Integrators who set up automatic patrols at plants, depots and solar parks need a self-driving wheeled inspection robot with a camera mast. It takes over the rounds that people now walk, by day and in dark halls: reading gauges and looking over pipe runs. Every site differs, so the integrator loads its own equipment on the deck, fits the scanner that its software knows, and repairs the robot on site with hand tools. People walk beside it. It must stand on a slope without power, yet let itself be pushed away by hand.

Given interfaces: a scanner 104 mm in diameter and 79 high, with a central M6 thread and two 4 mm dowels 60 apart; a zoom camera block of 50 x 52 x 106 mm.

The maker is a machine builder with milling, welding, sheet metal, turning, tube work, painting and assembly. Its suppliers cast, forge, mould, extrude, stamp, cut gears, harden, plate and make circuit boards.

| Target | Limit |
|---|---|
| Volume | 50 a year |
| Price to the integrator, without scanner | €25,000; tooling under €10,000 in all |
| Payload on the deck | 150 kg |
| Own mass | 75 kg at most |
| Speed, loaded, on the level | 5 km/h or more |
| Slopes, loaded | climb 1:12; stand on 10° without power |
| Supply and drive | 24 V, 500 W |
| Running time | 2 h |
| Width running straight, length, height | 800, 1,350, 1,700 mm at most |
| Turning radius at the rear axle's middle | 1.7 m at most |
| Sill crossed at full load | 20 mm |
| Ground clearance | 70 mm |
| Camera axis above ground | 1,200 mm or more |
| Camera movement | endless pan, tilt 80° up and down |
| Scanner's open view | 250° in all, no blind sector over 20° |
| Emergency stop above ground | 1.0 to 1.3 m |
| Weather | rain, -10 to 40 °C |

**Design reasoning**

**What 217 kg asks of four wheels**

I budget 59 kg for the robot. The pieces add up nearer to 67.5 kg, an estimate still to be weighed, so I size with 67.5 + 150 = 217.5 kg, or 2,134 N. The payload's centre lies 240 mm behind the front axle on a wheelbase of 750, which puts 102 kg of it in front and 48 kg behind. With half the robot on each axle, a front wheel carries 670 N and a rear wheel 400 N. I double both for bumps.

The 1:12 ramp takes 2,134 × 0.083 × 0.165 m = 29 N m at the wheels, plus 12 N m of rolling drag (coefficient 0.035): 41 N m. Standing on 10° takes 61 N m.

**Four choices that set the layout**

| Question | Chosen | Loses, and why |
|---|---|---|
| Scanner under a high camera | Inside four 20 mm posts, 165 mm square overall | One 60 mm square column, 24 mm clear of the scanner: a single blind sector of 43° |
| Turning | Steered front wheels | Skid steering: 0.7 × 2,134 N × 0.375 m = 560 N m of scrub, or 165 N m from each side's wheels |
| Drive | One motor, one live axle | Two wheel motors: second reducer, brake and controller, against the price |
| Front springing | One A-arm a side | Double wishbones: upright wheels, but twice the arms and pivots |

The posts hide 15.7° each. The camera head stands above them, with its axis at 1,355 mm.

**From motor to tyre**

| Axis | Needs | Gets |
|---|---|---|
| Drive | 41 N m | 1.6 N m × 32 × 0.9 = 46; peak 110 |
| Steering, standing | about 25 N m | 40; peak 80 |
| Pan | about 0.3 N m to accelerate | 1.9 |
| Tilt | about 0.5 N m out of balance | 4 |

An 8:1 planetary reducer and a chain of 13 to 52 teeth make 32:1. At 3,000 rpm that gives 94 rpm and 1.6 m/s. A larger rear sprocket would eat ground clearance; this one leaves 82 mm under its chain and 75 under the guard.

The 3 N m brake on the motor holds 3 × 32 = 96 N m. It also loads the reducer's shaft with 24 N m / 19.9 mm = 1,210 N, against 1,650 N allowed; the motor's peak brings 1,400 N. A 4 N m brake would bring 1,610 N. That leaves 2% at best, as the chain runs 1 mm beyond the middle of the shaft, where it is rated, and if the shaft snaps on a slope, the robot rolls away. The brake's hand release lets the robot be pushed.

The chain guard closes all round both sprockets. Left bare below and behind the axle, the large one could catch a hand or a trouser leg. 5 mm of gap and 1.5 mm of sheet leave 75 mm of ground clearance. A third screw behind the axle, on an arm of the motor plate, keeps the thin cheeks off the chain, and the plate narrows the opening round the axle tube to a slot of 8 mm. The guard comes off after the wheel and its hub.

The 20 mm axle is C45. If one wheel takes the rear axle's whole 1.6 kN, it bends with 1,600 × 105 = 168 N m, about 215 MPa at the bearing. Normalised C45 yields at about 305, but the bending reverses as the axle turns, and the sprocket's keyway notches it where 136 N m remain: fatigue is to be worked out with the rack. That 6004 bearing then carries 2.1 kN, against about 5 kN static. One bearing is fixed and the other floats by 1.5 mm, so the end bolts cannot squeeze the balls.

**Steering without binding**

Two tie rods run from one column to arms behind the axle. At 40° of column the inner wheel turns 30° and the outer 24°, so both roll about nearly one centre, 1.49 m from the rear axle's middle. The need of 25 N m is 0.7 × 670 N × 35 mm for each tyre, twice, times the lever ratio of 0.75.

Near lock the outer rod's lever on the column shrinks to 32 mm, and 80 N m becomes 2.5 kN. This puts about 250 MPa in the steering arm, so the arm is S355. The column hangs on the gearmotor's shaft and slides in a spherical bearing at its foot. The gearmotor finds its place on the column before its screws are tightened, so welding errors do not bind it.

**Crossing a sill with the load on**

The front shocks have 22 mm of stroke and 150 N/mm. The wheel moves 2.28 times as far as the shock, so about 600 N of sprung load uses 600 × 2.28 / 150 = 9 mm. The other 13 give 30 mm at the wheel. At the rear, 26 N/mm leaves 21 of 34 mm, or 25 mm at the wheel. Bump rubbers take the last 6 mm of each stroke.

At full stroke a rear shock pushes with 910 N, which bends the overhanging top rail. The weakest section is the 12.1 mm hole for a mast bolt's sleeve, 152 mm ahead of the shock's eye. It sees 80 N m, or about 230 MPa in a 20 x 20 x 2 tube if the welded sleeve carries nothing. That is at the yield of S235 before the bump rubber adds its push, and with a 1.5 wall it would be about 270. The top rails are therefore S355 with a 2 mm wall; the rubber's push is still to be added.

**A head that turns for ever**

Endless pan needs a slip ring, so the spindle is hollow. The pan stepper's pinion runs round a fixed gear at 7:1. A worm at 50:1 tilts a hollow cross shaft with the camera on one end and a lamp on the other. The worm's lead angle of 4.1° should lock itself, so tilt needs no brake. A labyrinth keeps rain out of the pan axis without drag, lip seals guard the tilt shaft, and a wiper clears the camera's window.

**Fifty a year, little tooling**

A pressure die for the head would use up the tooling money. Sand patterns and one simple extrusion die fit it, and one pattern serves both housing halves.

| Pieces | Material | Process | What it asks of the shape |
|---|---|---|---|
| Most frame and mast tubes | S235, wall 1.5 | sawn, welded, powder coated | mostly square cuts from one 20 mm stock |
| Top rails, swing tubes | S355, wall 2 | sawn, drilled, welded | straight pieces |
| Tabs and plates | S235, S355 | laser | flat outlines |
| Knuckles | S355 | laser, folded | room for bend radii |
| Hubs | 6061-T6 | turned | round, threads added in a jig |
| Head base, housing halves | A356 | sand-cast, machined | draft, even walls |
| Pods | 6063-T6 | extruded | constant section |
| Deck, boxes, chain guard | 5052-H32 | laser; folded except the deck | open corners |
| Worm, worm wheel | C45, phosphor bronze | turned; turned and hobbed | |
| Chain nip guard | acetal | milled | flat block |

Wheels, shocks, gearmotors, steppers, chain, bearings, battery and most electronics are bought, which also gives the integrator spares.

**Power, stop and leads**

24 V × 35 Ah over two hours allows 420 W. Rolling loaded on the level takes 75 N × 1.6 m/s = 120 W at the wheels. One contact of the stop button cuts the drive's contactor and enable and the head's motors. The other opens the brake's own lead, so the brake closes even if the contactor sticks.

Leads to the motor cross the swing arm's pivot with slack. The head's two leads each make a loose turn below it, so it lifts 200 mm and is unplugged from underneath.

**Building and repairing it**

1. Weld and coat frame, arms and mast.
2. Fit control box, front arms and steering, shimming each fork.
3. Build the drive on the swing arm and hang it.
4. Add deck and wheels, then the mast with the scanner.
5. Bolt on the head, then its pods.
6. Slide in the battery, which comes out sideways after two straps are opened.

**Check against the brief**

| Target | Verdict |
|---|---|
| Volume | Met by process: no piece needs a production die except the pod |
| Price, tooling | Still to be costed before release; single drive, bought units and sand patterns serve it |
| 150 kg | Missed: beside the mast, the deck has no room for it without a rack |
| 75 kg | 67.5 kg estimated without the rack; to be weighed with it |
| 5 km/h | Met, 5.8 |
| Climb 1:12 | Met on firm ground: 41 of 46 N m, 43 at 75 kg |
| Stand on 10° | Brake met, 96 against 61 N m; tyre grip to be tested |
| 24 V, 500 W | Met: 24 V battery, 500 W motor |
| 2 h | To be tested; slopes shorten it |
| Width, length, height | Met: 690, 1,200, and 1,480 mm with the head tilted |
| Radius 1.7 m | 1.49 m by geometry; to be tested |
| Sill 20 mm | Missed square on from a standstill: the front wheels need a push of about 1,340 N × 0.54 = 730 N, and the rear tyres grip with about 560. At an angle, one front wheel at a time needs about 360 N; to be tested. The springs leave 25 mm. A payload midway between the axles cuts the push to 1,070 × 0.54 = 580 N, against 750 N of grip and 670 N of motor peak. The rear wheels' rolling drag adds about 40 N and the rack's own mass some more, so this too is to be tested |
| Clearance 70 mm | 75 mm under the chain guard; to be measured with the tyres loaded |
| Camera height | Met, 1,355 mm |
| Pan, tilt | Met: endless, 90° each way |
| Scanner's view | Met: about 297°, sectors of about 16° |
| Stop height | Met, 1,160 mm |
| Rain, -10 to 40 °C | To be tested |
| Scanner, camera fit | Met: shelf drilled for M6 and dowels 60 apart; pod 78 x 98 mm inside |
| People beside it | Missed: the model has no safety scanner or switching bumper yet; one must stop the drive |
| Pushing by hand | 75 N loaded on the level, plus the drag of motor and reducer, to be measured |
| Hand-tool repair | Units unbolt; pressed bearings need a puller, to be tried |

These weak spots stay open:

- The mast's base frame takes up most of the deck, so the payload needs the integrator's own rack. The robot must come with one that centres the payload 375 mm behind the front axle; rear springs, axle and top rails then need sizing again, and it will push wider in bends.
- The front wheels lean about 4° under full load. If their edges wear, the stub axles must be set against it.
- The live axle pushes straight on in bends on grippy ground. Should the turn exceed 1.7 m, it needs a differential.
- Only the rear wheels brake, and they carry just 48 kg of the payload. Nose down on 10°, with the centre of mass 0.5 m up, they grip with about 380 N against a pull of 370; that rack makes it 560. It still takes a friction of 0.46; where wet ground gives less, the front wheels need brakes.

**Not yet fit to carry its load among people**

The model that follows still lacks the rack, with rear springs, axle and top rails to suit, and a device that stops it for people. That holds up its release.

design.py (build123d, millimetres) builds the pieces and their assembly, and ends with product, the parts list, where each made piece names the folder of its shop programs. Its other words: bodies: what moves as one, the first standing still; joins: how the copies of a body hold; joints: a tree, each at 0 in the pose drawn; stops: copies that meet at the end of a range; loops: pins that close a linkage; couples: gears, screws, belts and cables; rolls: how it runs on the floor; springs: their two ends; cables: drawn only; order: each copy with the way it comes from, and how far; show: about six seconds of the product at work; along: threaded on before the wire is fixed; bends: pressed aside as the other moves; carries: the load of its use; yearly: how many are made in a year; spec: the ratings, loads, sizes and flows of such a product; drives: what moves each axis; tools: tool points with their payload; unit: two parts of one bought reducer or screw. Part 1 of 6:

FILE: design.py
"""Wheeled inspection robot: sprung four-wheel base, lidar mast and pan-tilt camera head.

x to the right, y rearward from the front axle, z up from the floor. Of a pair, copy 1 is at -x.
"""
import math

from build123d import *


def sin(degrees):
    return math.sin(math.radians(degrees))


def cos(degrees):
    return math.cos(math.radians(degrees))


def tan(degrees):
    return math.tan(math.radians(degrees))


def polar(radius, degrees):
    return radius * cos(degrees), radius * sin(degrees)


def ring_of(radius, count, first=0):
    return [polar(radius, first + 360 * k / count) for k in range(count)]


def corners(x, y):
    return [(-x, -y), (x, -y), (-x, y), (x, y)]


def root(function, low, high):
    """Where the function passes through zero."""
    for _ in range(50):
        middle = (low + high) / 2
        low, high = (low, middle) if function(low) * function(middle) <= 0 else (middle, high)
    return low


# ---------------------------------------------------------------- pose
STEER, PAN, TILT, WIPE = -7, -7, 4, 147

# ---------------------------------------------------------------- standard parts
CLEAR = {3: 3.4, 4: 4.5, 5: 5.5, 6: 6.6, 8: 8.5, 10: 10.5}
PITCH = {2: 0.4, 3: 0.5, 4: 0.7, 5: 0.8, 6: 1, 8: 1.25, 10: 1.5, 12: 1.75}
CAP_HEAD = {2: (3.8, 1.5), 3: (5.5, 2.5), 4: (7, 3), 5: (8.5, 4), 6: (10, 5)}  # ISO 4762: head, key
HEX = {4: (7, 2.8), 5: (8, 3.5), 6: (10, 4), 8: (13, 5.3), 10: (16, 6.4), 12: (18, 7.5)}  # ISO 4017: flats, head
LOCK_NUT = {4: (3.2, 5), 5: (4.7, 6.3), 6: (5.2, 7), 8: (6.8, 9.2), 10: (8.4, 11.4), 12: (10.8, 14.4)}  # ISO 7040: hexagon, in all
B6004, B6805, B6800, B696 = (20, 42, 12), (25, 37, 7), (10, 19, 5), (6, 15, 5)  # bore, outside, width
RING_GRIP = 0.02  # an N7 seat is so much smaller than its outer ring
BUSH_BORE, BUSH_D, BUSH_L, BUSH_FLANGE_D, BUSH_FLANGE = 16, 18, 12, 24, 1
GE12, GE12_INNER_W, GE12_BALL = (12, 22, 7), 10, 18  # spherical plain bearing, ISO 12240-1
BORE_CLIP_T, BORE_CLIP_GROOVE, BORE_CLIP_LAND = 1.75, (44.5, 1.85), 6  # DIN 472 42
SHIM = 0.5  # nominal: each gap is measured at assembly and filled from shims of 0.1 to 1
CBORE_M3, CBORE_M3_DEEP, CLINCH_HOLE, STANDOFF_D = 6, 3.2, 5.4, 4.2
DOWEL_HOLE, FOOT_DOWEL_HOLE, MAGNET_HOLE, SENSOR_HOLE, PILOT_HOLE = 3.98, 2.98, (4.1, 2), 5.1, 22.05
DOWEL_SLOT = (3.8, 3.02)  # for a dowel of 3 that only clocks its piece; it points at the dowel or pilot that locates

# ---------------------------------------------------------------- frame
TUBE, TUBE_WALL, TUBE_R = 20, 1.5, 2
HALF = TUBE / 2
THICK_WALL = 2  # of the top rails and the swing tubes
WIDTH = 165  # over the rails, and the side of the mast
RAIL_X, RUNG_L = WIDTH / 2 - HALF, WIDTH - 2 * TUBE
TOP_Z, LOW_Z = 337, 146
FLOOR_Z = LOW_Z - TUBE
BROW_Y, NOSE_Y = -60, -100  # upper and lower front cross tubes
UPRIGHT_RISE = TOP_Z - LOW_Z - TUBE
UPRIGHT_LEAN = math.degrees(math.atan2(BROW_Y - NOSE_Y, UPRIGHT_RISE))
UPRIGHT_L = UPRIGHT_RISE / cos(UPRIGHT_LEAN)
HOOP_Y, HOOP_X, HOOP_R = (260, 430), 275, 90
BAY_Y, BAY_L = sum(HOOP_Y) / 2, HOOP_Y[1] - HOOP_Y[0]
POST_L = TOP_Z - FLOOR_Z - TUBE
SPINE_W, SPINE_L = 40, HOOP_Y[1] - NOSE_Y
BUMPER_Y, BUMPER_Z, BUMPER_D, BUMPER_L = -239, 131, 22, 550
STRUT_DROP = math.degrees(math.atan2(LOW_Z - BUMPER_Z, NOSE_Y - HALF - BUMPER_Y))
STRUT_L = (LOW_Z - BUMPER_Z) / sin(STRUT_DROP)  # to the bumper's axis
COPE_SHORT = 6  # a square tube ends this far from the axis of the 22 tube that it hugs
TAIL_Y, TAIL_SLOPE, TAIL_L = 610, 11, 390  # cross tube of the rear shocks
LOOP_X, LOOP_L, LOOP_R = 180, 326, 60  # rear guard loop
RAIL_L = TAIL_Y - HALF / cos(TAIL_SLOPE) - BROW_Y - HALF
DECK_T, DECK_Y = 3, (BROW_Y - HALF, 500)
DECK_Z = TOP_Z + HALF + DECK_T
DECK_EDGE = 0.3  # its rim is broken by so much on both faces, which is not drawn
CLIP_AT, DECK_SADDLE_AT = (-36, -32), (-14, 84)
FLOOR_PLATE, FLOOR_PLATE_X, THIN = (178, 182), 173, 1.5
MOUNT_X, MOUNT_HOLES = 123, corners(18, 65)  # control box on the left, cable saddles on the right
UNIT_Z, UNIT_HOLES = 256, corners(RAIL_X, 40)  # drive controller before the posts, computer behind them
ANTENNA_X, ANTENNA_Y, ANTENNA_Z, ANTENNA_D, ANTENNA_H = -120, 545, 331, 66, 24
TAB_T, PIVOT_TAB_T, PLATE_T = 3, 4, 5
MAST_SLEEVE_D, INSERT_D, INSERT_TAP_L, SLEEVE_PLAY = 12, 10, 12, 0.1  # welded through the tubes and dressed flush
SHOCK_PLATE = (85, 38)  # reach behind the front shocks and depth under the rail's middle

# ---------------------------------------------------------------- wheels
WHEEL_R, TYRE_W, WHEELBASE, FRONT_TRACK, REAR_TRACK = 165, 120, 750, 550, 570
TREAD_DEEP, TREAD_PITCHES, TREAD_GAP, TREAD_ROW, SHOULDER_DROP = 4.5, 44, 5, 24, 26
RIM_R, RIM_W, RIM_LIP_R, RIM_WELL_R, RIM_T = 76.2, 84, 88, 62, 2  # 6 inch bead seat
HUB_D, HUB_L, HUB_FLANGE_D, HUB_FLANGE_Z, HUB_BORE, KEYED_D = 54, 60, 100, (26, 38), 36, 38
WHEEL_Z = HUB_FLANGE_Z[1] + RIM_T  # middle of the wheel along the hub
WHEEL_BOLTS = ring_of(41, 4, 45)
SPACER_D, SPACER_WALL = 25, 2
HUB_SPACER_L = HUB_L - 2 * B6004[2]

# ---------------------------------------------------------------- front suspension
ARM_X, ARM_Z, KINGPIN_X = 44, 168, 172
ARM_L = KINGPIN_X - ARM_X
PIVOT_D, PIVOT_L, END_PLAY = 24, 136, 0.4
PIVOT_GAP = PIVOT_L + 2 * BUSH_FLANGE + END_PLAY
PIVOT_FORK = PIVOT_GAP + SHIM  # every fork, welded or folded to 0.5 either way, is wider than its sleeve by a shim
SLEEVE_D, SLEEVE_BORE = 15.96, 10.2  # the M10 bolts get 40 N m, 22 kN: 185 MPa in a sleeve, and 0.13 of the end play
BOSS_D, BOSS_L = 25, 44
KNUCKLE_GAP = BOSS_L + 2 * BUSH_FLANGE + END_PLAY
KNUCKLE_TOP = KNUCKLE_GAP / 2 + SHIM + PLATE_T
LEG_D, LEG_WALL, LEG_Y, LEG_ANGLE, LEG_R = 18, 2, 50, 48, 36
LEG_START, LEG_SHORT = 8.4, 9.2  # ends of the tube from the pivot's and the kingpin's axes
LEG_CORNER = ARM_L - LEG_Y / tan(LEG_ANGLE)
LEG_FIRST = LEG_CORNER - LEG_R * tan(LEG_ANGLE / 2) - LEG_START
LEG_SECOND = LEG_Y / sin(LEG_ANGLE) - LEG_R * tan(LEG_ANGLE / 2) - LEG_SHORT
KNUCKLE_W, KNUCKLE_WEB_X, KNUCKLE_R, KNUCKLE_NOSE = 36, 21, 7.5, 15
STUB_SPIGOT_D, STUB_COLLAR_D, STUB_THREAD, STUB_THREAD_L, STUB_WASHER_T = 16, 26, 12, 24, 6
STUB_HOLE = STUB_SPIGOT_D + 0.2
HUB_X = FRONT_TRACK / 2 - KINGPIN_X - WHEEL_Z  # inner end of the hub from the kingpin
STUB_COLLAR_L = HUB_X - KNUCKLE_WEB_X - PLATE_T
CLEVIS_GAP, CLEVIS_W, CLEVIS_H = 20.4, 20, 18
CLEVIS_IN = (CLEVIS_GAP + SHIM) / 2
CLEVIS_OUT = CLEVIS_IN + TAB_T
SHOCK_TOP, SHOCK_FOOT = (WIDTH / 2 + TAB_T + CLEVIS_H, TOP_Z), (141, ARM_Z + LEG_D / 2 + TAB_T + CLEVIS_H)  # x, z
SHOCK_L = math.dist(SHOCK_TOP, SHOCK_FOOT)
SHOCK_EYE, SHOCK_SEAT_D, SPRING_D, SPRING_TOP, SPRING_L = 20, 42, 40, 24, 88
SHOCK_SLEEVE_D, SHOCK_SLEEVE_BORE, SHOCK_PLAY = 12, 8.2, 0.06  # the M8 bolts get 20 N m and clamp the sleeves, on which the eyes turn
BUMP_RUBBER, BUMP_SQUEEZE, SPIGOT_H, ROD_GUIDE, PISTON_T = (18, 16), 6, 3, 10, 6
# The empty robot stands clear of the top stops by the droop. 150 kg bring the front shocks to 9 of their 22 and the rear ones to 13 of their 34.
FRONT_SHOCK, REAR_SHOCK = (22, 1.5, 7, 5.5), (34, 3, 5, 6.5)  # stroke, droop, wire, turns

# ---------------------------------------------------------------- steering
COLUMN_Y, COLUMN_D, COLUMN_BOSS_L, JOURNAL_L, STEER_SHAFT_D, SOCKET_L, CROSS_PIN = 175, 24, 19, 16, 16, 24, 6
COLUMN_BOSS_D, COLUMN_BOSS_BORE, COLUMN_JOURNAL_D, COLUMN_FLOAT = 28, 20, 11.97, 1.5  # the column hangs on its pin and slides in its bearing
STEER_ARM, PITMAN_HOLE = (16, 100), (15, -75)  # from the kingpin and the column
STEER_ARM_T, STEER_ARM_TIP, STEER_ARM_ROOT = 6, 14, 32  # near lock the peak of 80 N m puts 2.5 kN in the outer rod and 250 MPa in its arm
STEER_STOP = 42  # of the column; the controller keeps to 40: 30 at the inner wheel, 24 at the outer, so that both roll about one centre
STOP_BLOCK_Y, EAR_R, PITMAN_HUB = 42, 46, 20  # from the column
BALL_W, BALL_SPACER, BALL_SHIM, ROD_END_L, ROD_D, ROD_THREAD_L, ROD_IN = 12, 6, 1, 36, 10, 24, 13
OUTER_SPACER = 2  # between an outer ball and its steering arm
PITMAN_Z = 186  # its underside
# A tie rod points at its A-arm's pivot, within 6.5: the rated load steers a wheel by 0.3 degrees.
INNER_BALL_Z, OUTER_BALL_Z = PITMAN_Z - BALL_SPACER - BALL_W / 2, WHEEL_R + STEER_ARM_T / 2 + OUTER_SPACER + BALL_W / 2
LINK_L = math.dist((KINGPIN_X + STEER_ARM[0], STEER_ARM[1], OUTER_BALL_Z), (PITMAN_HOLE[0], COLUMN_Y + PITMAN_HOLE[1], INNER_BALL_Z))
STOP_BLOCK_L = PITMAN_Z + PLATE_T - LOW_Z - HALF
TIE_ROD_L = round(LINK_L - 2 * (ROD_END_L - ROD_IN))
COLUMN_BEARING_Z = LOW_Z + HALF + COLUMN_BOSS_L - GE12[2] / 2
COLUMN_Z = COLUMN_BEARING_Z + GE12_INNER_W / 2 + COLUMN_FLOAT
CRADLE_Z, CRADLE_Y, CRADLE_TONGUE, CRADLE_H = 249, (-14, 138, 212), 38, 92
COLUMN_L, PIN_Z = 66, 55
GEARHEAD_PLAY, GEARHEAD_WASHER = 2, (5.3, 15, 2)  # the gearmotor finds its place on the column before its screws are tightened
GEARHEAD, GEARHEAD_H, GEARHEAD_FOOT, GEARHEAD_BOLTS = 60, 72, (84, 64, 5), corners(35, 22)
STEER_MOTOR_D, STEER_MOTOR_Z, STEER_MOTOR_L, STEER_CAP_D, STEER_CAP_L = 39, 42, 197, 37, 14
STEER_STAGES = (56, 82)
DRIVER, DRIVER_Y, DRIVER_BOLTS = (72, 90, 18), 35, [(-30, 0), (30, 0)]
SENSOR_BOLTS = [(-21, 0), (21, 0)]
STEER_SHAFT_TOP, STEER_SHAFT_TAP, STEER_SHAFT_TAP_L = GEARHEAD_H - 1, 5, 12.5  # tapped centre hole, DIN 332 DM5
SENSOR_MAGNET_H, SENSOR_MAGNET_STUD, SENSOR_RECESS_D, SENSOR_GAP = 6, 8, 12, 1  # the magnet turns in a recess under the sensor's chip

# ---------------------------------------------------------------- swing arm and drive
SWING_Y, SWING_X, SWING_H, SWING_NOSE = 468, 55, 40, 20
SWING_L = WHEELBASE - SWING_Y
AXLE_D, AXLE_TUBE_D, AXLE_TUBE_BORE, AXLE_TUBE_L = 20, 48, 40, 372
AXLE_FLOAT = 1.5  # of the left bearing; shoulder and circlip hold the right one
AXLE_SHORT = 15.8  # a swing tube ends this far from the axle
REAR_HUB_X = REAR_TRACK / 2 - WHEEL_Z
AXLE_L = 2 * (REAR_HUB_X + HUB_L) - 1
KEY, KEY_L, KEY_DEEP, KEY_TOP, KEYS_X = 6, 40, 3.5, 12.8, (-275, -220, 275)  # DIN 6885 on a shaft of 20
AXLE_TAP, AXLE_TAP_L, AXLE_WASHER_T, AXLE_PLAY = 8, 18, 5, 0.02
REAR_SHOCK_X, REAR_SHOCK_LEAN = 120, 44
REAR_TOP = (TAIL_Y + (HALF + CLEVIS_H) * cos(TAIL_SLOPE), TOP_Z - (HALF + CLEVIS_H) * sin(TAIL_SLOPE))  # y, z
REAR_FOOT = (REAR_TOP[0] + SHOCK_L * sin(REAR_SHOCK_LEAN), REAR_TOP[1] - SHOCK_L * cos(REAR_SHOCK_LEAN))
CHAIN_X, CHAIN_RISE, CHAIN_LINKS, CHAIN_PITCH, ROLLER_D, LINK_R, TOOTH_TIP = -194, 24, 68, 9.525, 6.35, 4.1, 1.9  # ISO 606 06B-1
SMALL_TEETH, BIG_TEETH, SPROCKET_T, REDUCTION = 13, 52, 5.3, 8
SMALL_R, BIG_R = (CHAIN_PITCH / 2 / sin(180 / n) for n in (SMALL_TEETH, BIG_TEETH))


def chain_run(centres):
    """Slant of the straight runs, and the pitches in one run and round the big sprocket."""
    slant = math.degrees(math.asin((BIG_R - SMALL_R) / centres))
    return slant, centres * cos(slant) / CHAIN_PITCH, BIG_TEETH * (0.5 + slant / 180)


CHAIN_C = root(lambda c: 2 * chain_run(c)[1] + chain_run(c)[2] + SMALL_TEETH * (0.5 - chain_run(c)[0] / 180) - CHAIN_LINKS, 120, 250)
MOTOR_AT = polar(CHAIN_C, 180 - CHAIN_RISE)  # y, z from the axle
# The small sprocket's teeth run 19 from the reducer's face, about mid-shaft. The chain pulls 580 N rated, 1400 N at the peak and 1210 N under the brake.
REDUCER_X, OUTPUT_D, OUTPUT_L, OUTPUT_KEY, SMALL_HUB, SMALL_SET_Z = -175, 16, 36, (5, 25, 10.3), (28, 17), 11  # key to DIN 6885: width, length, top of the hub's keyway
REDUCER, REDUCER_L, REDUCER_PILOT, REDUCER_BOLTS, REDUCER_TAP_L = 70, 78, 52, ring_of(31, 4, 45), 12
TENSION, TENSION_SPARE, SLIDE_SCREWS, SLIDE_EDGE, SLIDE_WASHER = 16, 2, corners(48, 30), 8, (6.4, 12, 1.6)  # the 14 left to a new chain take up 2.4 links, 3.5% of wear
MOTOR, MOTOR_L, MOTOR_FLANGE, MOTOR_SHAFT_D, MOTOR_BOLTS = 80, 112, 8, 14, ring_of(45, 4, 45)
BRAKE_D, BRAKE_L = 72, 32
LEVER_Z, LEVER_L, LEVER_D, LEVER_THROW, YOKE = 14, 140, 7, 8, (38, 40.5, 10)  # hand release of the brake
SWITCH, SWITCH_FOOT, PLUNGER = (20, 12, 28), 2, (4, 4)  # under the lever, which holds it closed only while the brake is free to act
SPROCKET_FLANGE, SPROCKET_SPIGOT, SPROCKET_BOLTS, SPROCKET_COLLAR_L = (80, 12), 50, ring_of(33, 4, 45), 5
GUARD_RIM = [(66, 60), (24, 87), (-186, 96), (-186, 46), (-52, -74), (-23, -86.5), (23, -86.5), (86.5, -50.5), (86.5, 23)]  # from the axle: tail, roof, nose, underside, and round below and behind the big sprocket; the roof passes the rear loop at full bump
GUARD_CHIN_H = 31  # the heads of the reducer's bolts pass it as the chain is tightened
GUARD_HUB_R, GUARD_SPACER_L, CHEEK_FRONT, GUARD_SCREWS = 42, 8, -112, [(-97, 12), (-72, 62), (79, -45)]  # the third is behind the axle
NIP_T, NIP_GAP, NIP_START = 30, 3, 52  # from cheek to cheek; its horns end this far before the chain meets the sprocket
STAY_L = -REDUCER_X - PLATE_T - SWING_X - HALF

# ---------------------------------------------------------------- electrics
BATTERY, BATTERY_PLUG, PAD_T, STRAP_Y = (114, 144, 158), (-22, 110), 2, (-44, 44)  # it slides out to the right, between posts and hoops
TRAY_X, TRAY_H, TRAY_LIP = BATTERY[0] / 2 + 2 * THIN, 30, 14
RUNNER_X, RUNNER_W, HANDLE, HANDLE_AT, BUCKLE_Z = 200, 60, (32, 16, 100), (12, 80), 70
CONTROLLER, COMPUTER, UNIT_PLATE = (120, 76, 34), (120, 116, 46), (WIDTH, 100, 3)
COMPUTER_SOCKETS = {"head": (45, 46), "antenna": (15, 46), "lidar": (-45, 46), "box": (45, -46)}
FUSE, FUSE_STUDS, FUSE_Z = (42, 20, 22), [(-27, 0), (27, 0)], 255  # main fuse, on the post beside the battery's plug
LEAD_CLIP_R, LEAD_CLIP_T, LEAD_CLIP_REACH = (5, 7.3), 1.8, 13  # under the drive controller's lower screws
SADDLE_T, SADDLE_ROOM, SADDLE_HOLES = 3, (22, 8), [(x, 0) for x, _ in MOUNT_HOLES[:2]]
BOX, BOX_FLANGE, BOX_X, BOBBIN_H, LID_GAP, LID_GASKET_T = (170, 150, 70), 18, -88, 15, 2, 3
BOX_LIP, LID_LIP, GASKET_INSET, DRAIN = 10, 10, 2, (4, 8)
BOX_Z = FLOOR_Z + HALF + THIN + BOBBIN_H + BOX[1] / 2
LID_SCREWS = corners(BOX[0] / 2 + 10.5, 55)
VCU, VCU_AT, VCU_HOLES, STANDOFF_H, BOARD_T = (90, 62), (32, 37), corners(40, 26), 8, 1.6
BOX_UNITS = {"converter": ((34, -30), 38), "contactor": ((-46, -40), 27), "block": ((-46, 28), 27), "diode": ((-42, 56), 19)}  # place, half the studs' pitch
VCU_PLUGS = {"supply": (8, -23), "coil": (-26, -23), "stop": (-37, -6), "drive": (-37, 11), "computer": (-6, 23), "steering": (22, 23),
             "head": (26, -24), "pack": (11, 23), "brake": (-27, 23)}
LID_SPACER_D, STUD_L = 8, 10
BOX_PORTS = {"rear": (-1, -8, 44, 28), "front": (1, -8, 48, 28), "key": (-1, 54, 36, 22.3), "charge": (-1, 24, 44, 16.2)}  # wall, y, z, hole
STOP_BOLTS, STOP_BOX, STOP_RISE = (-44, 44), (68, 48, 50), 18  # on the back of the mast's top, 1160 above the floor

# ---------------------------------------------------------------- mast
MAST_Y, MAST_TOP, MAST_RAIL_L = 240, 1152, 450
FOOT, FOOT_T, FOOT_Y, FOOT_BOLT_Y = 62, 4, 229, 246  # from the mast's middle
MAST_RAIL_Z = DECK_Z + FOOT_T + HALF
MAST_POST_L = MAST_TOP - TUBE - MAST_RAIL_Z - HALF
BRACE_ANGLE, BRACE_RISE, BRACE_TIP = 24, 310, 2
BRACE_L = BRACE_RISE / cos(BRACE_ANGLE) - HALF * tan(BRACE_ANGLE)  # on its axis, from the foot to the point
SHELF_Z, SHELF, SHELF_SCREWS, MAST_PLATE_T = 948, (100, 161), [(0, -RAIL_X), (0, RAIL_X)], 2
REAR_PLATE = (119, 154)
RISER_D, RISER_WALL, RISER_H, RISER_HOLE, RISER_TURN, HEAD_PLATE_T = 127, 2, 34, 18, 30, 4
SERVICE_LOOPS = (45, 39)  # half widths of the turns that the head's two leads make in the riser: the head lifts 200 before they are taut
HEAD_BOLTS, RIVET_NUT = corners(67, 67), (9, 11, 16)  # body, countersunk head, length
LIDAR_D, LIDAR_END, LIDAR_BAND, LIDAR_SPACER_D, LIDAR_SPACER_H, LIDAR_DOWELS = 104, 19, 41, 78, 13, ring_of(30, 2)
LIDAR_Z = SHELF_Z + HALF + MAST_PLATE_T + LIDAR_SPACER_H
TIE_Z, TIE_ON_BRACE, TIED_D, TIED_PITCH = (720, 890, 1070), 120, 7, 5.2  # cable ties on the rear posts and braces

# ---------------------------------------------------------------- head: base and pan, heights from the base's underside
HEAD_Z = MAST_TOP + MAST_PLATE_T + RISER_H + HEAD_PLATE_T
BASE_FLANGE_T, BASE_R, BASE_H, BASE_ROOM_R, DRAFT = 7, 78, 65, 68.5, 1.5
PAN_BOSS_R, PAN_BOSS_H, PAN_LIP_D, PAN_BEARINGS = 29, 49, 35, (12, 44)  # the lip passes the spindle's circlip while it is spread
TABLE_D, TABLE_Z, TABLE_T = 145, 64, 8
SEAL_SEAT, MAZE, MAZE_DEEP, MAZE_GAP = (146, 5), (65.5, 70.5), 5.5, 1  # labyrinth: the pan seal stands up into a groove of the turntable and doesn't touch it
PAN_MODULE, PAN_TEETH, PINION_TEETH, PAN_GEAR_T, PINION_T, TOOTH_LEAD_IN, BACKLASH = 0.6, 126, 18, 8, 9, 1.3, 0.06
PINION_HUB_D, PINION_HUB_L = 9, 6  # for a set screw on the flat of the motor shaft
PAN_CENTRES = PAN_MODULE * (PAN_TEETH + PINION_TEETH) / 2
PAN_GEAR_SCREWS, SPINDLE_SCREWS, SLIP_RING_SCREWS = ring_of(23.5, 4, 45), ring_of(17.5, 4, 45), ring_of(23.5, 3, 90)
HOME_R, SPINDLE_FLANGE_D, SPINDLE_FLANGE_T, SPINDLE_SPIGOT_D, SPINDLE_END = 29.5, 44, 5, 24, 7
SLIP_RING_D, SLIP_RING_L, SLIP_STUB_D, SLIP_SOCKETS, SLIP_BUSH_L = 15.5, 32, 8, (22, 20, 14), 10
SPINDLE_BORE, JOURNAL_D = 17, 24.98  # the bore passes a JST XH plug of 4 ways, 12.3 x 5.7; spindle and tilt shaft slide into their bearings
CIRCLIP_T, CIRCLIP_GROOVE = 1.2, (23.9, 1.3)  # DIN 471 25
STEPPER, STEPPER_L, STEPPER_PILOT, STEPPER_SHAFT, STEPPER_SCREWS = 42.3, 48, 22, (5, 24), corners(15.5, 15.5)  # NEMA 17

# ---------------------------------------------------------------- head: housing and tilt, from the middle of the tilt axis
NECK_L = 91
TILT_Z = TABLE_Z + TABLE_T + NECK_L
BARREL_R, BARREL_L, NECK_R, CAST_WALL, END_WALL, BARREL_DRAFT = 73.5, 75, 72.5, 4.5, 5, 1
SEAM_SCREWS = [polar(67.5, 45), (67, -56)]  # y, z; the same again at -y
SEAM_DOWEL, SEAM_T, SEAM_EDGE, POCKET_W, RIB_R = polar(62, 45), 10, 1, 9, 8.5  # the chamfers of both halves make a V along the seam
TILT_BEARING_X, TILT_BOSS_D, TILT_SEAL, TILT_LIP_D = 58, 50, (25, 32, 4), 26
LUGS, LUG_X, LUG_D, LUG_TAP_L, RING_DOWEL = corners(56, 16), 28, 11, 15, (4.2, 6, 8)  # y, z
TILT_STOP, STOP_PIN, STOP_PIN_X, STOP_PIN_R, STOP_RIB = 93, (6, 30), 52, 38, (47, 7, 29, 40)  # the controller keeps to 90; a rib's end, thickness and radii
PAD_SCREWS, PAD_DOWEL, PAD_FROM, PAD_H, PAD_SLOT_DEEP = corners(42, 42), (52, 34), (34, 28), 9, 6.5
SERVICE_D, SERVICE_HOLES = 10, ring_of(math.hypot(*PAD_SCREWS[0]), 4, 45 + PAN)  # drains in the base's floor, and a driver's way to the housing screws
SHAFT_D, SHAFT_SHOULDER_D, SHAFT_BORE, SHAFT_SLOT = 28, 31, 13, (42, 26, 12)  # bore and slot pass a JST PH plug of 4 ways, 9.8 x 4.5
SHAFT_PILOT, SHAFT_SCREWS, SHAFT_DOWEL, SHAFT_TAP_L, SHAFT_DOWEL_L = 1.5, ring_of(9.5, 4, 45), (0, 9.5), 10, 5  # a pod's seat
WHEEL_TEETH, WORM_D, WORM_LEAD, WORM_L, WORM_CENTRES, WORM_PLAY = 50, 14, 3.15, 28, 32.1, 0.04  # module 1
WORM_ANGLE = math.degrees(math.asin(1 / WORM_D))
WORM_WHEEL_T, WORM_HUB_D, WORM_HUB_L, SET_SCREW_X, MAGNET_R = 10, 44, 21, 13, 18
CARRIER_X, CARRIER_Y, CARRIER_Z, CARRIER_HEEL = (-LUG_X, 20), (11, 22, 43, 62), (-36, -28, 19, 27), (8, 15)
STEPPER_PILOT_H, WORM_SHIM, WORM_STACK_PLAY = 2, (15, 21), 0.4  # DIN 988, on the motor's pilot: chosen to leave the worm 0.02 to 0.05 of end play
WORM_BEARINGS, WORM_SET_Z, CARRIER_CBORE = (CARRIER_Z[0] + STEPPER_PILOT_H + SHIM, 19.5), -23, (7.5, 15)
HEAD_BOARD_R, HEAD_BOARD_H, HEAD_BOARD_HOLE = 65, 76, 34
PILLAR_L, HEAD_BOARD_SCREWS = 50, [LUGS[0], LUGS[2], (56, 0)]  # two pillars in the left half, and the worm carrier
HEAD_BOARD_X = PILLAR_L - LUG_X
HEAD_PLUGS = {"power": (-44, -27), "network": (-29, -27), "tilt": (-13, -29), "home": (14, -29), "pan": (38, -26),
              "camera": (-42, 28), "video": (-29, 28), "wiper": (-13, 29), "lamp": (14, 29)}

# ---------------------------------------------------------------- pods: z forward, y up
POD_X, POD_R, POD_W, POD_L, POD_WALL, POD_FLAT_WALL = 126, 52, 88, 164, 3, 5
POD_HATCH = 26  # under the hood's skirt, for a driver to the pod's screws
POD_SCREWS, PORT_R, GASKET_T, GASKET_GAP = corners(37.5, 27.5), 4.5, 1, 0.8  # the cap screws are tightened until the gasket has lost a fifth
CAP_T, CAP_SPIGOT, CAP_SPIGOT_W, CAP_PLAY, REAR_POCKET = 7, 2.5, 60, 0.2, (52, 6)
CAP_Z = POD_L / 2 + GASKET_GAP
LENS_HOLE, LENS_GLASS, LAMP_GLASS = 36, (40, 2), (78, 3)
LAMP_CUP_D, LAMP_CUP_L, LAMP_ROOM_D, LAMP_FLOOR, LED_BOARD_D = 77.4, 13, 72, 5, 70
LEDS, LED_SCREWS = ring_of(10, 3, 90) + ring_of(26, 9, 90), ring_of(17.5, 3, 30)
WIPER_Y, WIPER_L, WIPER_T, WIPER_LIFT, WIPER_SWEEP, BLADE = -37, 56, 2, 3, 112, (18, 54, 3)
WIPER_TIP = CAP_SPIGOT + CAP_T + WIPER_LIFT + WIPER_T
SERVO_SCREWS, SLED_SCREWS, CAMERA_SCREWS = [(-14.5, WIPER_Y), (14.5, WIPER_Y)], [(-12, 38), (12, 38)], (-35, -70)
CAMERA, SLED_T, SLED_W, SLED_L, SLED_H = (50, 52, 88), 2, 38, 82, 44
CAMERA_BOARDS, CAMERA_SOCKETS, SOCKET_H = 12, {"video": (-8, -3), "camera": (8, 0)}, 6
HOOD_R, HOOD_T, HOOD_L, HOOD_ARC, HOOD_BEND_R, HOOD_SKIRT, HOOD_SPACER, HOOD_SCREWS = 57, THIN, 216, (40, 146), 3, 34, 5, (-65, 65)
HOOD_X = POD_W / 2 + HOOD_SPACER
HOOD_FLAT = (HOOD_X - HOOD_R * cos(HOOD_ARC[0]) - HOOD_BEND_R * (1 - cos(HOOD_ARC[0]))) / sin(HOOD_ARC[0])
HOOD_KNEE = (HOOD_R - HOOD_BEND_R) * sin(HOOD_ARC[0]) - HOOD_FLAT * cos(HOOD_ARC[0])  # height at which the skirt starts to bend

UP = (Align.CENTER, Align.CENTER, Align.MIN)
DOWN = (Align.CENTER, Align.CENTER, Align.MAX)
CUT = Mode.SUBTRACT


# ================================================================ sections and outlines
def broken(*points):
    """A turned contour of (radius, z); a third number chamfers that corner."""
    out = []
    for k, (r, z, *size) in enumerate(points):
        if not size:
            out.append((r, z))
            continue
        for r1, z1, *_ in (points[k - 1], points[k + 1]):
            share = size[0] / math.hypot(r1 - r, z1 - z)
            out.append((r + (r1 - r) * share, z + (z1 - z) * share))
    return out


def barrel(d, low, high, edge=0.5):
    """Outside contour of a plain round, both edges broken."""
    return [(d / 2 - edge, low), (d / 2, low + edge), (d / 2, high - edge), (d / 2 - edge, high)]


def bore(d, low, high, edge=0.5):
    """Inside contour of a through bore with a lead-in at each end."""
    return [(d / 2 + edge, low), (d / 2, low + edge), (d / 2, high - edge), (d / 2 + edge, high)]


def seat(bearing):
    """Radius of a k5 seat for this bearing's inner ring."""
    return bearing[0] / 2 + 0.003


def half_section(outside, inside=()):
    """The face that is revolved about z; both contours run upward."""
    points = list(outside)
    if not inside or inside[-1][1] < outside[-1][1]:
        points.append((0, outside[-1][1]))
    points += list(inside)[::-1]
    if not inside or inside[0][1] > outside[0][1]:
        points.append((0, outside[0][1]))
    return Face(Wire.make_polygon([(r, 0, z) for r, z in points]))


def box_tube(length, start=0, end=0, width=TUBE, wall=TUBE_WALL):
    """Rectangular tube along x from 0, its ends mitred about z."""
    with BuildPart() as tube:
        with BuildSketch(Plane.YZ.offset(-width)):
            RectangleRounded(width, TUBE, TUBE_R + wall - TUBE_WALL)
            RectangleRounded(width - 2 * wall, TUBE - 2 * wall, TUBE_R - TUBE_WALL, mode=CUT)
        extrude(amount=length + 2 * width)
        split(bisect_by=Plane((0, 0, 0), z_dir=(1, -tan(start), 0)))
        split(bisect_by=Plane((length, 0, 0), z_dir=(-1, tan(end), 0)))
    return tube.part


def bent_strip(points, thick, radius):
    """Side view of sheet folded at right angles; the points are the corners of its right-hand face."""
    line = [Vector(p) for p in points]
    ways = [(b - a).normalized() for a, b in zip(line, line[1:])]
    lefts = [Vector(-w.Y, w.X) for w in ways]
    other = [p + (lefts[0] if k == 0 else lefts[-1] if k == len(ways) else lefts[k - 1] + lefts[k]) * thick for k, p in enumerate(line)]
    face = Face(Wire.make_polygon(line + other[::-1]))
    for k in range(1, len(ways)):
        inner, outer = (other[k], line[k]) if ways[k - 1].cross(ways[k]).Z > 0 else (line[k], other[k])
        for corner, size in ((inner, radius), (outer, radius + thick)):
            face = face.fillet_2d(size, [face.vertices().sort_by_distance(corner)[0]])
    return face if face.normal_at().Z > 0 else -face


def plate_outline(*points):
    """A flat outline of (x, y), anticlockwise; a third number rounds that corner."""
    face = Face(Wire.make_polygon([p[:2] for p in points]))
    for x, y, *size in points:
        if size:
            face = face.fillet_2d(size[0], [face.vertices().sort_by_distance((x, y, 0))[0]])
    return face if face.normal_at().Z > 0 else -face


def gear_outline(module, teeth, helix=0):
    """Involute teeth of 20 degrees, one of them on +x."""
    pitch = module * teeth / 2 / cos(helix)
    base, foot, tip = pitch * cos(20), pitch - 1.25 * module, pitch + module

    def half_angle(radius):
        slope = math.acos(min(base / radius, 1))
        return math.degrees(math.pi / 2 / teeth - BACKLASH / 2 / pitch + tan(20) - math.radians(20) - math.tan(slope) + slope)

    start, edges = max(base, foot), []
    for k in range(teeth):
        middle = 360 * k / teeth
        for side in (-1, 1):
            edges.append(Edge.make_three_point_arc(*[polar(r, middle + side * half_angle(r)) for r in (start, (start + tip) / 2, tip)]))
            if start > foot:
                edges.append(Edge.make_line(*[polar(r, middle + side * half_angle(start)) for r in (foot, start)]))
        edges.append(Edge.make_line(*[polar(tip, middle + side * half_angle(tip)) for side in (-1, 1)]))
        edges.append(Edge.make_line(polar(foot, middle + half_angle(start)), polar(foot, middle + 360 / teeth - half_angle(start))))
    face = Face(Wire.combine(edges)[0])
    return face if face.normal_at().Z > 0 else -face


def pod_outline(radius=POD_R, width=POD_W, corner=4):
    """A round with two flat sides."""
    with BuildSketch() as outline:
        Circle(radius)
        Rectangle(width, 3 * radius, mode=Mode.INTERSECT)
        fillet([v for v in outline.vertices() if abs(abs(v.X) - width / 2) < 0.01], corner)
    return outline.sketch


def pod_section():
    """The pod's wall, with four lands for the cap screws."""
    with BuildSketch() as room:
        Circle(POD_R - POD_WALL)
        Rectangle(POD_W - 2 * POD_FLAT_WALL, 3 * POD_R, mode=Mode.INTERSECT)
        with Locations(*POD_SCREWS):
            Circle(PORT_R, mode=CUT)
        fillet(room.vertices(), 1.5)
    with BuildSketch() as wall:
        add(pod_outline())
        add(room.sketch, mode=CUT)
    return wall.sketch


def blind_hole(d, depth):
    """A drilled hole from z = 0 downward, with the drill's point."""
    return Solid.revolve(half_section([(d / 2, -depth), (d / 2, 0)]), 360, Axis.Z).fuse(Solid.make_cone(d / 2, 0, d / 2 / tan(70), Plane((0, 0, -depth), z_dir=(0, 0, -1))))


def at(origin, x=(1, 0, 0), z=(0, 0, 1)):
    """The place whose x and z axes point these ways."""
    return Location(Plane(origin, x_dir=x, z_dir=z))


def facing(origin, z):
    """The place of a round piece whose z axis points this way."""
    return at(origin, (0, 1, 0) if abs(Vector(z).normalized().X) > 0.99 else (1, 0, 0), z)


# ================================================================ frame
RAIL_HOLES = [MAST_Y + s * FOOT_BOLT_Y - BROW_Y - HALF for s in (-1, 1)]
POST_HOLES = [UNIT_Z + z - FLOOR_Z - HALF for _, z in UNIT_HOLES[1:3]]


def make_top_rail():
    with BuildPart() as rail:
        add(box_tube(RAIL_L, end=TAIL_SLOPE, wall=THICK_WALL))
        with Locations(*[facing((x, 0, 0), (0, 1, 0)) for x in RAIL_HOLES]):
            Cylinder((MAST_SLEEVE_D + SLEEVE_PLAY) / 2, TUBE, mode=CUT)
    return rail.part


def make_cross_tube():
    return box_tube(WIDTH)


def make_rung():
    return box_tube(RUNG_L)


def make_front_upright():
    return box_tube(UPRIGHT_L, UPRIGHT_LEAN, UPRIGHT_LEAN)


def make_spine():
    return box_tube(SPINE_L, width=SPINE_W)


def make_floor_cross_tube():
    return box_tube(2 * HOOP_X + TUBE)


def make_floor_side_tube():
    return box_tube(BAY_L - TUBE)


def make_frame_post():
    with BuildPart() as post:
        add(box_tube(POST_L))
        with Locations(*[(x, 0) for x in POST_HOLES]):
            Cylinder((INSERT_D + SLEEVE_PLAY) / 2, TUBE, mode=CUT)
    return post.part


def make_tail_tube():
    return box_tube(TAIL_L)


def make_shock_plate():
    """Carries a front shock's ears, bridges the mast sleeve in the rail, and ties the rail to the upright."""
    (reach, deep), front = SHOCK_PLATE, BROW_Y - HALF
    with BuildPart() as plate:
        extrude(plate_outline((front - deep * tan(UPRIGHT_LEAN) + 4, -deep, 5), (HALF, -deep, 30), (reach, 2 - HALF, 3), (reach, HALF, 3), (front, HALF, 3)), TAB_T)
    return plate.part


def make_stop_block():
    """Stands on the spine, where the ears of the pitman arm strike it."""
    return box_tube(STOP_BLOCK_L, width=SPINE_W)


def make_mast_sleeve():
    """Gives the rail an M8 for a mast bolt."""
    with BuildPart() as sleeve:
        Cylinder(MAST_SLEEVE_D / 2, TUBE)
        Hole(8 / 2)
    return sleeve.part


def make_tube_insert():
    """Gives a tube a blind M5; its mouth is z = 0."""
    with BuildPart() as insert:
        Cylinder(INSERT_D / 2, TUBE, align=DOWN)
        add(blind_hole(5, INSERT_TAP_L + 3), mode=CUT)
    return insert.part


def make_bumper_strut():
    with BuildPart() as strut:
        add(box_tube(STRUT_L - COPE_SHORT, start=STRUT_DROP))
        with Locations((STRUT_L, 0)):
            Cylinder(BUMPER_D / 2, TUBE, mode=CUT)
    return strut.part


def make_bumper():
    with BuildPart() as bumper:
        Cylinder(BUMPER_D / 2, BUMPER_L)
        Hole(BUMPER_D / 2 - TUBE_WALL)
    return bumper.part


def make_hoop():
    """Half of a guard hoop, from the rail's side out and down to the floor."""
    with BuildPart() as hoop:
        with BuildLine() as path:
            FilletPolyline((0, 0), (HOOP_X - WIDTH / 2, 0), (HOOP_X - WIDTH / 2, FLOOR_Z + HALF - TOP_Z), radius=HOOP_R)
        with BuildSketch(Plane.YZ):
            Circle(HALF)
            Circle(HALF - TUBE_WALL, mode=CUT)
        sweep(path=path.line)
    return hoop.part


def make_rear_loop():
    with BuildPart() as loop:
        with BuildLine() as path:
            FilletPolyline((-LOOP_X, 0), (-LOOP_X, LOOP_L), (LOOP_X, LOOP_L), (LOOP_X, 0), radius=LOOP_R)
        with BuildSketch(Plane((-LOOP_X, 0, 0), z_dir=(0, 1, 0))):
            Circle(HALF)
            Circle(HALF - TUBE_WALL, mode=CUT)
        sweep(path=path.line)
    return loop.part


def make_pivot_plate():
    """Sits astride the spine and carries the bolts of both A-arms."""
    reach, low, top, notch = ARM_X + 16, LOW_Z - ARM_Z - 6, 15, SPINE_W / 2 + 0.1
    with BuildPart() as plate:
        extrude(plate_outline((-reach, top, 12), (-reach, -12, 8), (-notch - 10, low, 3), (-notch, low), (-notch, LOW_Z + HALF - ARM_Z), (notch, LOW_Z + HALF - ARM_Z),
                              (notch, low), (notch + 10, low, 3), (reach, -12, 8), (reach, top, 12), (ARM_X - 7, top, 10), (ARM_X - 20, 0, 8), (20 - ARM_X, 0, 8), (7 - ARM_X, top, 10)), PIVOT_TAB_T)
        with Locations((-ARM_X, 0), (ARM_X, 0)):
            Hole(CLEAR[10] / 2)
    return plate.part


def make_swing_tab():
    back = HOOP_Y[1] + HALF - SWING_Y
    with BuildPart() as tab:
        extrude(plate_outline((back, -24), (16, -14, 12), (16, 14, 12), (back, 24)), PIVOT_TAB_T)
        Hole(CLEAR[10] / 2)
    return tab.part


def make_shock_ear():
    """Two of them make a clevis."""
    with BuildPart() as ear:
        with BuildSketch():
            Rectangle(CLEVIS_W, CLEVIS_H, align=(Align.CENTER, Align.MIN))
            with Locations((0, CLEVIS_H)):
                Circle(CLEVIS_W / 2)
                Circle(CLEAR[8] / 2, mode=CUT)
        extrude(amount=TAB_T)
    return ear.part


def make_steering_cradle():
    """Hangs between the top rails; its floor's top is z = 0."""
    out, (tip, front, rear), slot = RUNG_L / 2, CRADLE_Y, COLUMN_D / 2 + GEARHEAD_PLAY + 1
    flat = out - 2 * TAB_T - 3
    with BuildPart() as cradle:
        with BuildSketch(Plane.XZ.offset(-front)):
            add(bent_strip([(-out, CRADLE_H), (-out, -TAB_T), (out, -TAB_T), (out, CRADLE_H)], TAB_T, TAB_T))
        extrude(amount=front - rear)
        extrude(plate_outline((-flat, front), (-CRADLE_TONGUE, tip, 6), (CRADLE_TONGUE, tip, 6), (flat, front)), -TAB_T)
        with BuildSketch():
            SlotCenterPoint((0, rear), (0, COLUMN_Y), 2 * slot)  # lets the column in from behind
            with Locations((0, front - 28)):
                SlotOverall(60, 30)
            with Locations(*[(x, COLUMN_Y + y) for x, y in GEARHEAD_BOLTS]):
                Circle(5 / 2 + GEARHEAD_PLAY)
            with Locations(*[(x, DRIVER_Y) for x, _ in DRIVER_BOLTS]):
                Circle(CLEAR[4] / 2)
        extrude(amount=-TAB_T, mode=CUT)
    return cradle.part


def make_battery_tray():
    """Open to the right, where a runner carries the battery out over the cables."""
    end = (BAY_L - TUBE) / 2
    with BuildPart() as tray:
        with BuildSketch(Plane.XZ):
            add(bent_strip([(-TRAY_X, TRAY_LIP), (-TRAY_X, 0), (TRAY_X, 0)], THIN, THIN))
        extrude(amount=end - 3 * THIN, both=True)
        with BuildSketch(Plane.YZ):
            add(bent_strip([(-end, TRAY_H), (-end, 0), (end, 0), (end, TRAY_H)], THIN, THIN))
        extrude(amount=TRAY_X - 3 * THIN, both=True)
        with BuildSketch(Plane.XZ):
            add(bent_strip([(0, 0), (RUNNER_X, 0), (RUNNER_X, FLOOR_Z + THIN - LOW_Z)], THIN, THIN))
        extrude(amount=RUNNER_W / 2, both=True)
    return tray.part


def make_battery_pad():
    with BuildPart() as pad:
        with BuildSketch():
            RectangleRounded(BATTERY[0] - 4, BATTERY[1] - 2, 5)
        extrude(amount=PAD_T)
    return pad.part


def make_floor_plate():
    with BuildPart() as plate:
        with BuildSketch():
            RectangleRounded(*FLOOR_PLATE, 4)
            with Locations(*[(MOUNT_X - FLOOR_PLATE_X + x, y) for x, y in MOUNT_HOLES]):
                Circle(CLEAR[4] / 2, mode=CUT)
            with Locations((40, 0)), GridLocations(0, 30, 1, 5):
                SlotOverall(64, 12, mode=CUT)  # drains
        extrude(amount=THIN)
    return plate.part


def make_antenna_tab():
    reach = -ANTENNA_X - WIDTH / 2
    with BuildPart() as tab:
        extrude(plate_outline((reach, -25), (reach, 25), (-25, 25, 20), (-25, -25, 20)), -TAB_T)
        Hole(CLEAR[6] / 2)
    return tab.part


def make_deck():
    with BuildPart() as deck:
        with BuildSketch():
            with Locations((0, sum(DECK_Y) / 2)):
                RectangleRounded(WIDTH, DECK_Y[1] - DECK_Y[0], 3)
            with Locations(*[(x, MAST_Y + y) for x, y in corners(RAIL_X, FOOT_BOLT_Y)]):
                Circle(CLEAR[8] / 2, mode=CUT)
            with Locations(CLIP_AT):
                Circle(CLEAR[5] / 2, mode=CUT)
            with Locations(DECK_SADDLE_AT), Locations(*SADDLE_HOLES):
                Circle(CLEAR[4] / 2, mode=CUT)
        extrude(amount=DECK_T)
    return deck.part


# ================================================================ suspension and steering
PIVOT_TUBE = barrel(PIVOT_D, 0, PIVOT_L, 0.3), bore(BUSH_D, 0, PIVOT_L)
PIVOT_SLEEVE = barrel(SLEEVE_D, 0, PIVOT_GAP, 0.4), bore(SLEEVE_BORE, 0, PIVOT_GAP, 0.3)
KINGPIN_BOSS = barrel(BOSS_D, 0, BOSS_L), bore(BUSH_D, 0, BOSS_L)
KINGPIN_SLEEVE = barrel(SLEEVE_D, 0, KNUCKLE_GAP, 0.4), bore(SLEEVE_BORE, 0, KNUCKLE_GAP, 0.3)
SHOCK_SLEEVE = barrel(SHOCK_SLEEVE_D, 0, CLEVIS_GAP, 0.3), bore(SHOCK_SLEEVE_BORE, 0, CLEVIS_GAP, 0.3)
COLUMN_BOSS = barrel(COLUMN_BOSS_D, 0, COLUMN_BOSS_L), [(COLUMN_BOSS_BORE / 2, 0), (COLUMN_BOSS_BORE / 2, COLUMN_BOSS_L - GE12[2]), ((GE12[1] - RING_GRIP) / 2, COLUMN_BOSS_L - GE12[2]),
                                                        *bore(GE12[1] - RING_GRIP, 0, COLUMN_BOSS_L)[2:]]
STUB_SEAT_END = STUB_COLLAR_L + HUB_L - 0.5
STUB_RELIEF = (9.4, 3.5)

STUB_AXLE = broken((0, -4), (STUB_SPIGOT_D / 2, -4, 0.5), (STUB_SPIGOT_D / 2, 0), (STUB_COLLAR_D / 2, 0), (STUB_COLLAR_D / 2, STUB_COLLAR_L, 0.3), (9.99, STUB_COLLAR_L),
                   (9.99, STUB_SEAT_END, 0.8), (STUB_THREAD / 2, STUB_SEAT_END), (STUB_THREAD / 2, STUB_SEAT_END + STUB_THREAD_L, 1.2), (0, STUB_SEAT_END + STUB_THREAD_L))[1:-1]
COLUMN = (broken((0, -JOURNAL_L), (COLUMN_JOURNAL_D / 2, -JOURNAL_L, 1), (COLUMN_JOURNAL_D / 2, 0), (COLUMN_D / 2, 0, 0.5), (COLUMN_D / 2, COLUMN_L, 0.5), (0, COLUMN_L))[1:-1],
          [(0, COLUMN_L - SOCKET_L - 4.4), (STEER_SHAFT_D / 2, COLUMN_L - SOCKET_L - 1.5), (STEER_SHAFT_D / 2, COLUMN_L - 0.6), (STEER_SHAFT_D / 2 + 0.6, COLUMN_L)])
TIE_ROD = broken((0, 0), (4, 0, 0.8), (4, ROD_THREAD_L), (ROD_D / 2, ROD_THREAD_L + 1), (ROD_D / 2, TIE_ROD_L - ROD_THREAD_L - 1), (4, TIE_ROD_L - ROD_THREAD_L), (4, TIE_ROD_L, 0.8), (0, TIE_ROD_L))[1:-1]
TOMMY_D = 4


def turned(outside, inside=()):
    with BuildPart() as piece:
        revolve(half_section(outside, inside), Axis.Z)
    return piece.part


def make_pivot_tube():
    return turned(*PIVOT_TUBE)


def make_pivot_sleeve():
    return turned(*PIVOT_SLEEVE)


def make_kingpin_boss():
    return turned(*KINGPIN_BOSS)


def make_kingpin_sleeve():
    return turned(*KINGPIN_SLEEVE)


def make_shock_sleeve():
    return turned(*SHOCK_SLEEVE)


def make_column_boss():
    return turned(*COLUMN_BOSS)


def make_arm_leg():
    """One leg of an A-arm; the pivot's axis is y. Both ends hug their tubes."""
    end = (ARM_L - LEG_SHORT * cos(LEG_ANGLE), LEG_SHORT * sin(LEG_ANGLE))
    with BuildPart() as leg:
        with BuildLine() as path:
            FilletPolyline((LEG_START, LEG_Y), (LEG_CORNER, LEG_Y), end, radius=LEG_R)
        with BuildSketch(Plane((LEG_START, LEG_Y, 0), z_dir=(1, 0, 0))):
            Circle(LEG_D / 2)
            Circle(LEG_D / 2 - LEG_WALL, mode=CUT)
        sweep(path=path.line)
        Cylinder(PIVOT_D / 2, PIVOT_L, rotation=(90, 0, 0), mode=CUT)
        with Locations((ARM_L, 0)):
            Cylinder(BOSS_D / 2, BOSS_L, mode=CUT)
    return leg.part


def make_arm_gusset():
    inner, outer = LEG_CORNER - 14, SHOCK_FOOT[0] - ARM_X + CLEVIS_W / 2 + 4
    near = (ARM_L - outer) * tan(LEG_ANGLE) + 2
    with BuildPart() as gusset:
        extrude(plate_outline((inner, -LEG_Y - 1, 3), (LEG_CORNER + 1, -LEG_Y - 1, LEG_R / 2), (outer, -near, 3), (outer, near, 3), (LEG_CORNER + 1, LEG_Y + 1, LEG_R / 2), (inner, LEG_Y + 1, 3)), TAB_T)
    return gusset.part


def make_knuckle():
    """A folded fork round the kingpin boss, with the shim under its upper leg; the wheel lies toward +x."""
    web, low, side = KNUCKLE_WEB_X + PLATE_T, -KNUCKLE_GAP / 2 - PLATE_T, KNUCKLE_W / 2
    with BuildPart() as knuckle:
        with BuildSketch(Plane.XZ):
            add(bent_strip([(0, low), (web, low), (web, KNUCKLE_TOP), (0, KNUCKLE_TOP)], PLATE_T, KNUCKLE_R))
        extrude(amount=side, both=True)
        with BuildSketch(Plane.XY.offset(low), Plane.XY.offset(KNUCKLE_TOP - PLATE_T)):
            add(plate_outline((0, -side), (0, side), (-KNUCKLE_NOSE, side, 14.5), (-KNUCKLE_NOSE, -side, 14.5)))
        extrude(amount=PLATE_T)
        Hole(CLEAR[10] / 2)
        with Locations(facing((web, 0, WHEEL_R - ARM_Z), (1, 0, 0))):
            Hole(STUB_HOLE / 2, PLATE_T)
    return knuckle.part


def make_steering_arm():
    """Welded along the stub axle and round the knuckle's edge, so that it steers the axle directly; the kingpin is the origin."""
    web, side, collar, (x, y) = KNUCKLE_WEB_X + PLATE_T, KNUCKLE_W / 2, STUB_COLLAR_D / 2, STEER_ARM
    with BuildPart() as arm:
        extrude(plate_outline((web, collar), (web + STEER_ARM_ROOT, collar), (x + STEER_ARM_TIP - 2, y + STEER_ARM_TIP, 12), (x - STEER_ARM_TIP - 2, y + STEER_ARM_TIP, 12), (KNUCKLE_WEB_X, side), (web, side)), STEER_ARM_T)
        with Locations(STEER_ARM):
            Hole(8.2 / 2)
    return arm.part


def make_stub_axle():
    with BuildPart() as stub:
        revolve(half_section(STUB_AXLE), Axis.Z)
        with BuildSketch(Plane.XY.offset(STUB_SEAT_END)):  # relief behind the thread
            Circle(STUB_THREAD / 2)
            Circle(STUB_RELIEF[0] / 2, mode=CUT)
        extrude(amount=STUB_RELIEF[1], mode=CUT)
    return stub.part


def end_washer(hole, thick):
    """Clamps the inner ring of a bearing 6004, and no more."""
    return barrel(STUB_COLLAR_D, 0, thick, 0.3), [(hole / 2, 0), (hole / 2, thick)]


STUB_WASHER, AXLE_WASHER = end_washer(STUB_THREAD + 0.5, STUB_WASHER_T), end_washer(CLEAR[AXLE_TAP], AXLE_WASHER_T)


def make_stub_washer():
    return turned(*STUB_WASHER)


def make_axle_washer():
    return turned(*AXLE_WASHER)


def make_steering_column():
    with BuildPart() as column:
        revolve(half_section(*COLUMN), Axis.Z)
        with Locations(facing((0, 0, PIN_Z), (1, 0, 0))):
            Cylinder(CROSS_PIN / 2, COLUMN_D, mode=CUT)
    return column.part


def make_pitman_arm():
    """At full lock the rear edge of an ear lies on a corner of the stop block."""
    (x, y), corner = PITMAN_HOLE, (SPINE_W / 2 - TUBE_R, STOP_BLOCK_Y - HALF + TUBE_R)
    edge = math.degrees(math.atan2(corner[1], corner[0]) - math.asin(TUBE_R / math.hypot(*corner))) - STEER_STOP
    half = [(x + 14, y - 12, 11), (PITMAN_HUB + 2, -PITMAN_HUB, 8), (EAR_R + 2, -4, 5), (*polar(EAR_R, edge), 3), (*polar(PITMAN_HUB + 1, edge), 3), (PITMAN_HUB - 7, PITMAN_HUB, 8)]
    with BuildPart() as arm:
        extrude(plate_outline(*half, *[(-a, b, r) for a, b, r in half[::-1]]), PLATE_T)
        Hole(COLUMN_D / 2 + 0.1)
        with Locations((-x, y), (x, y)):
            Hole(8.2 / 2)
    return arm.part
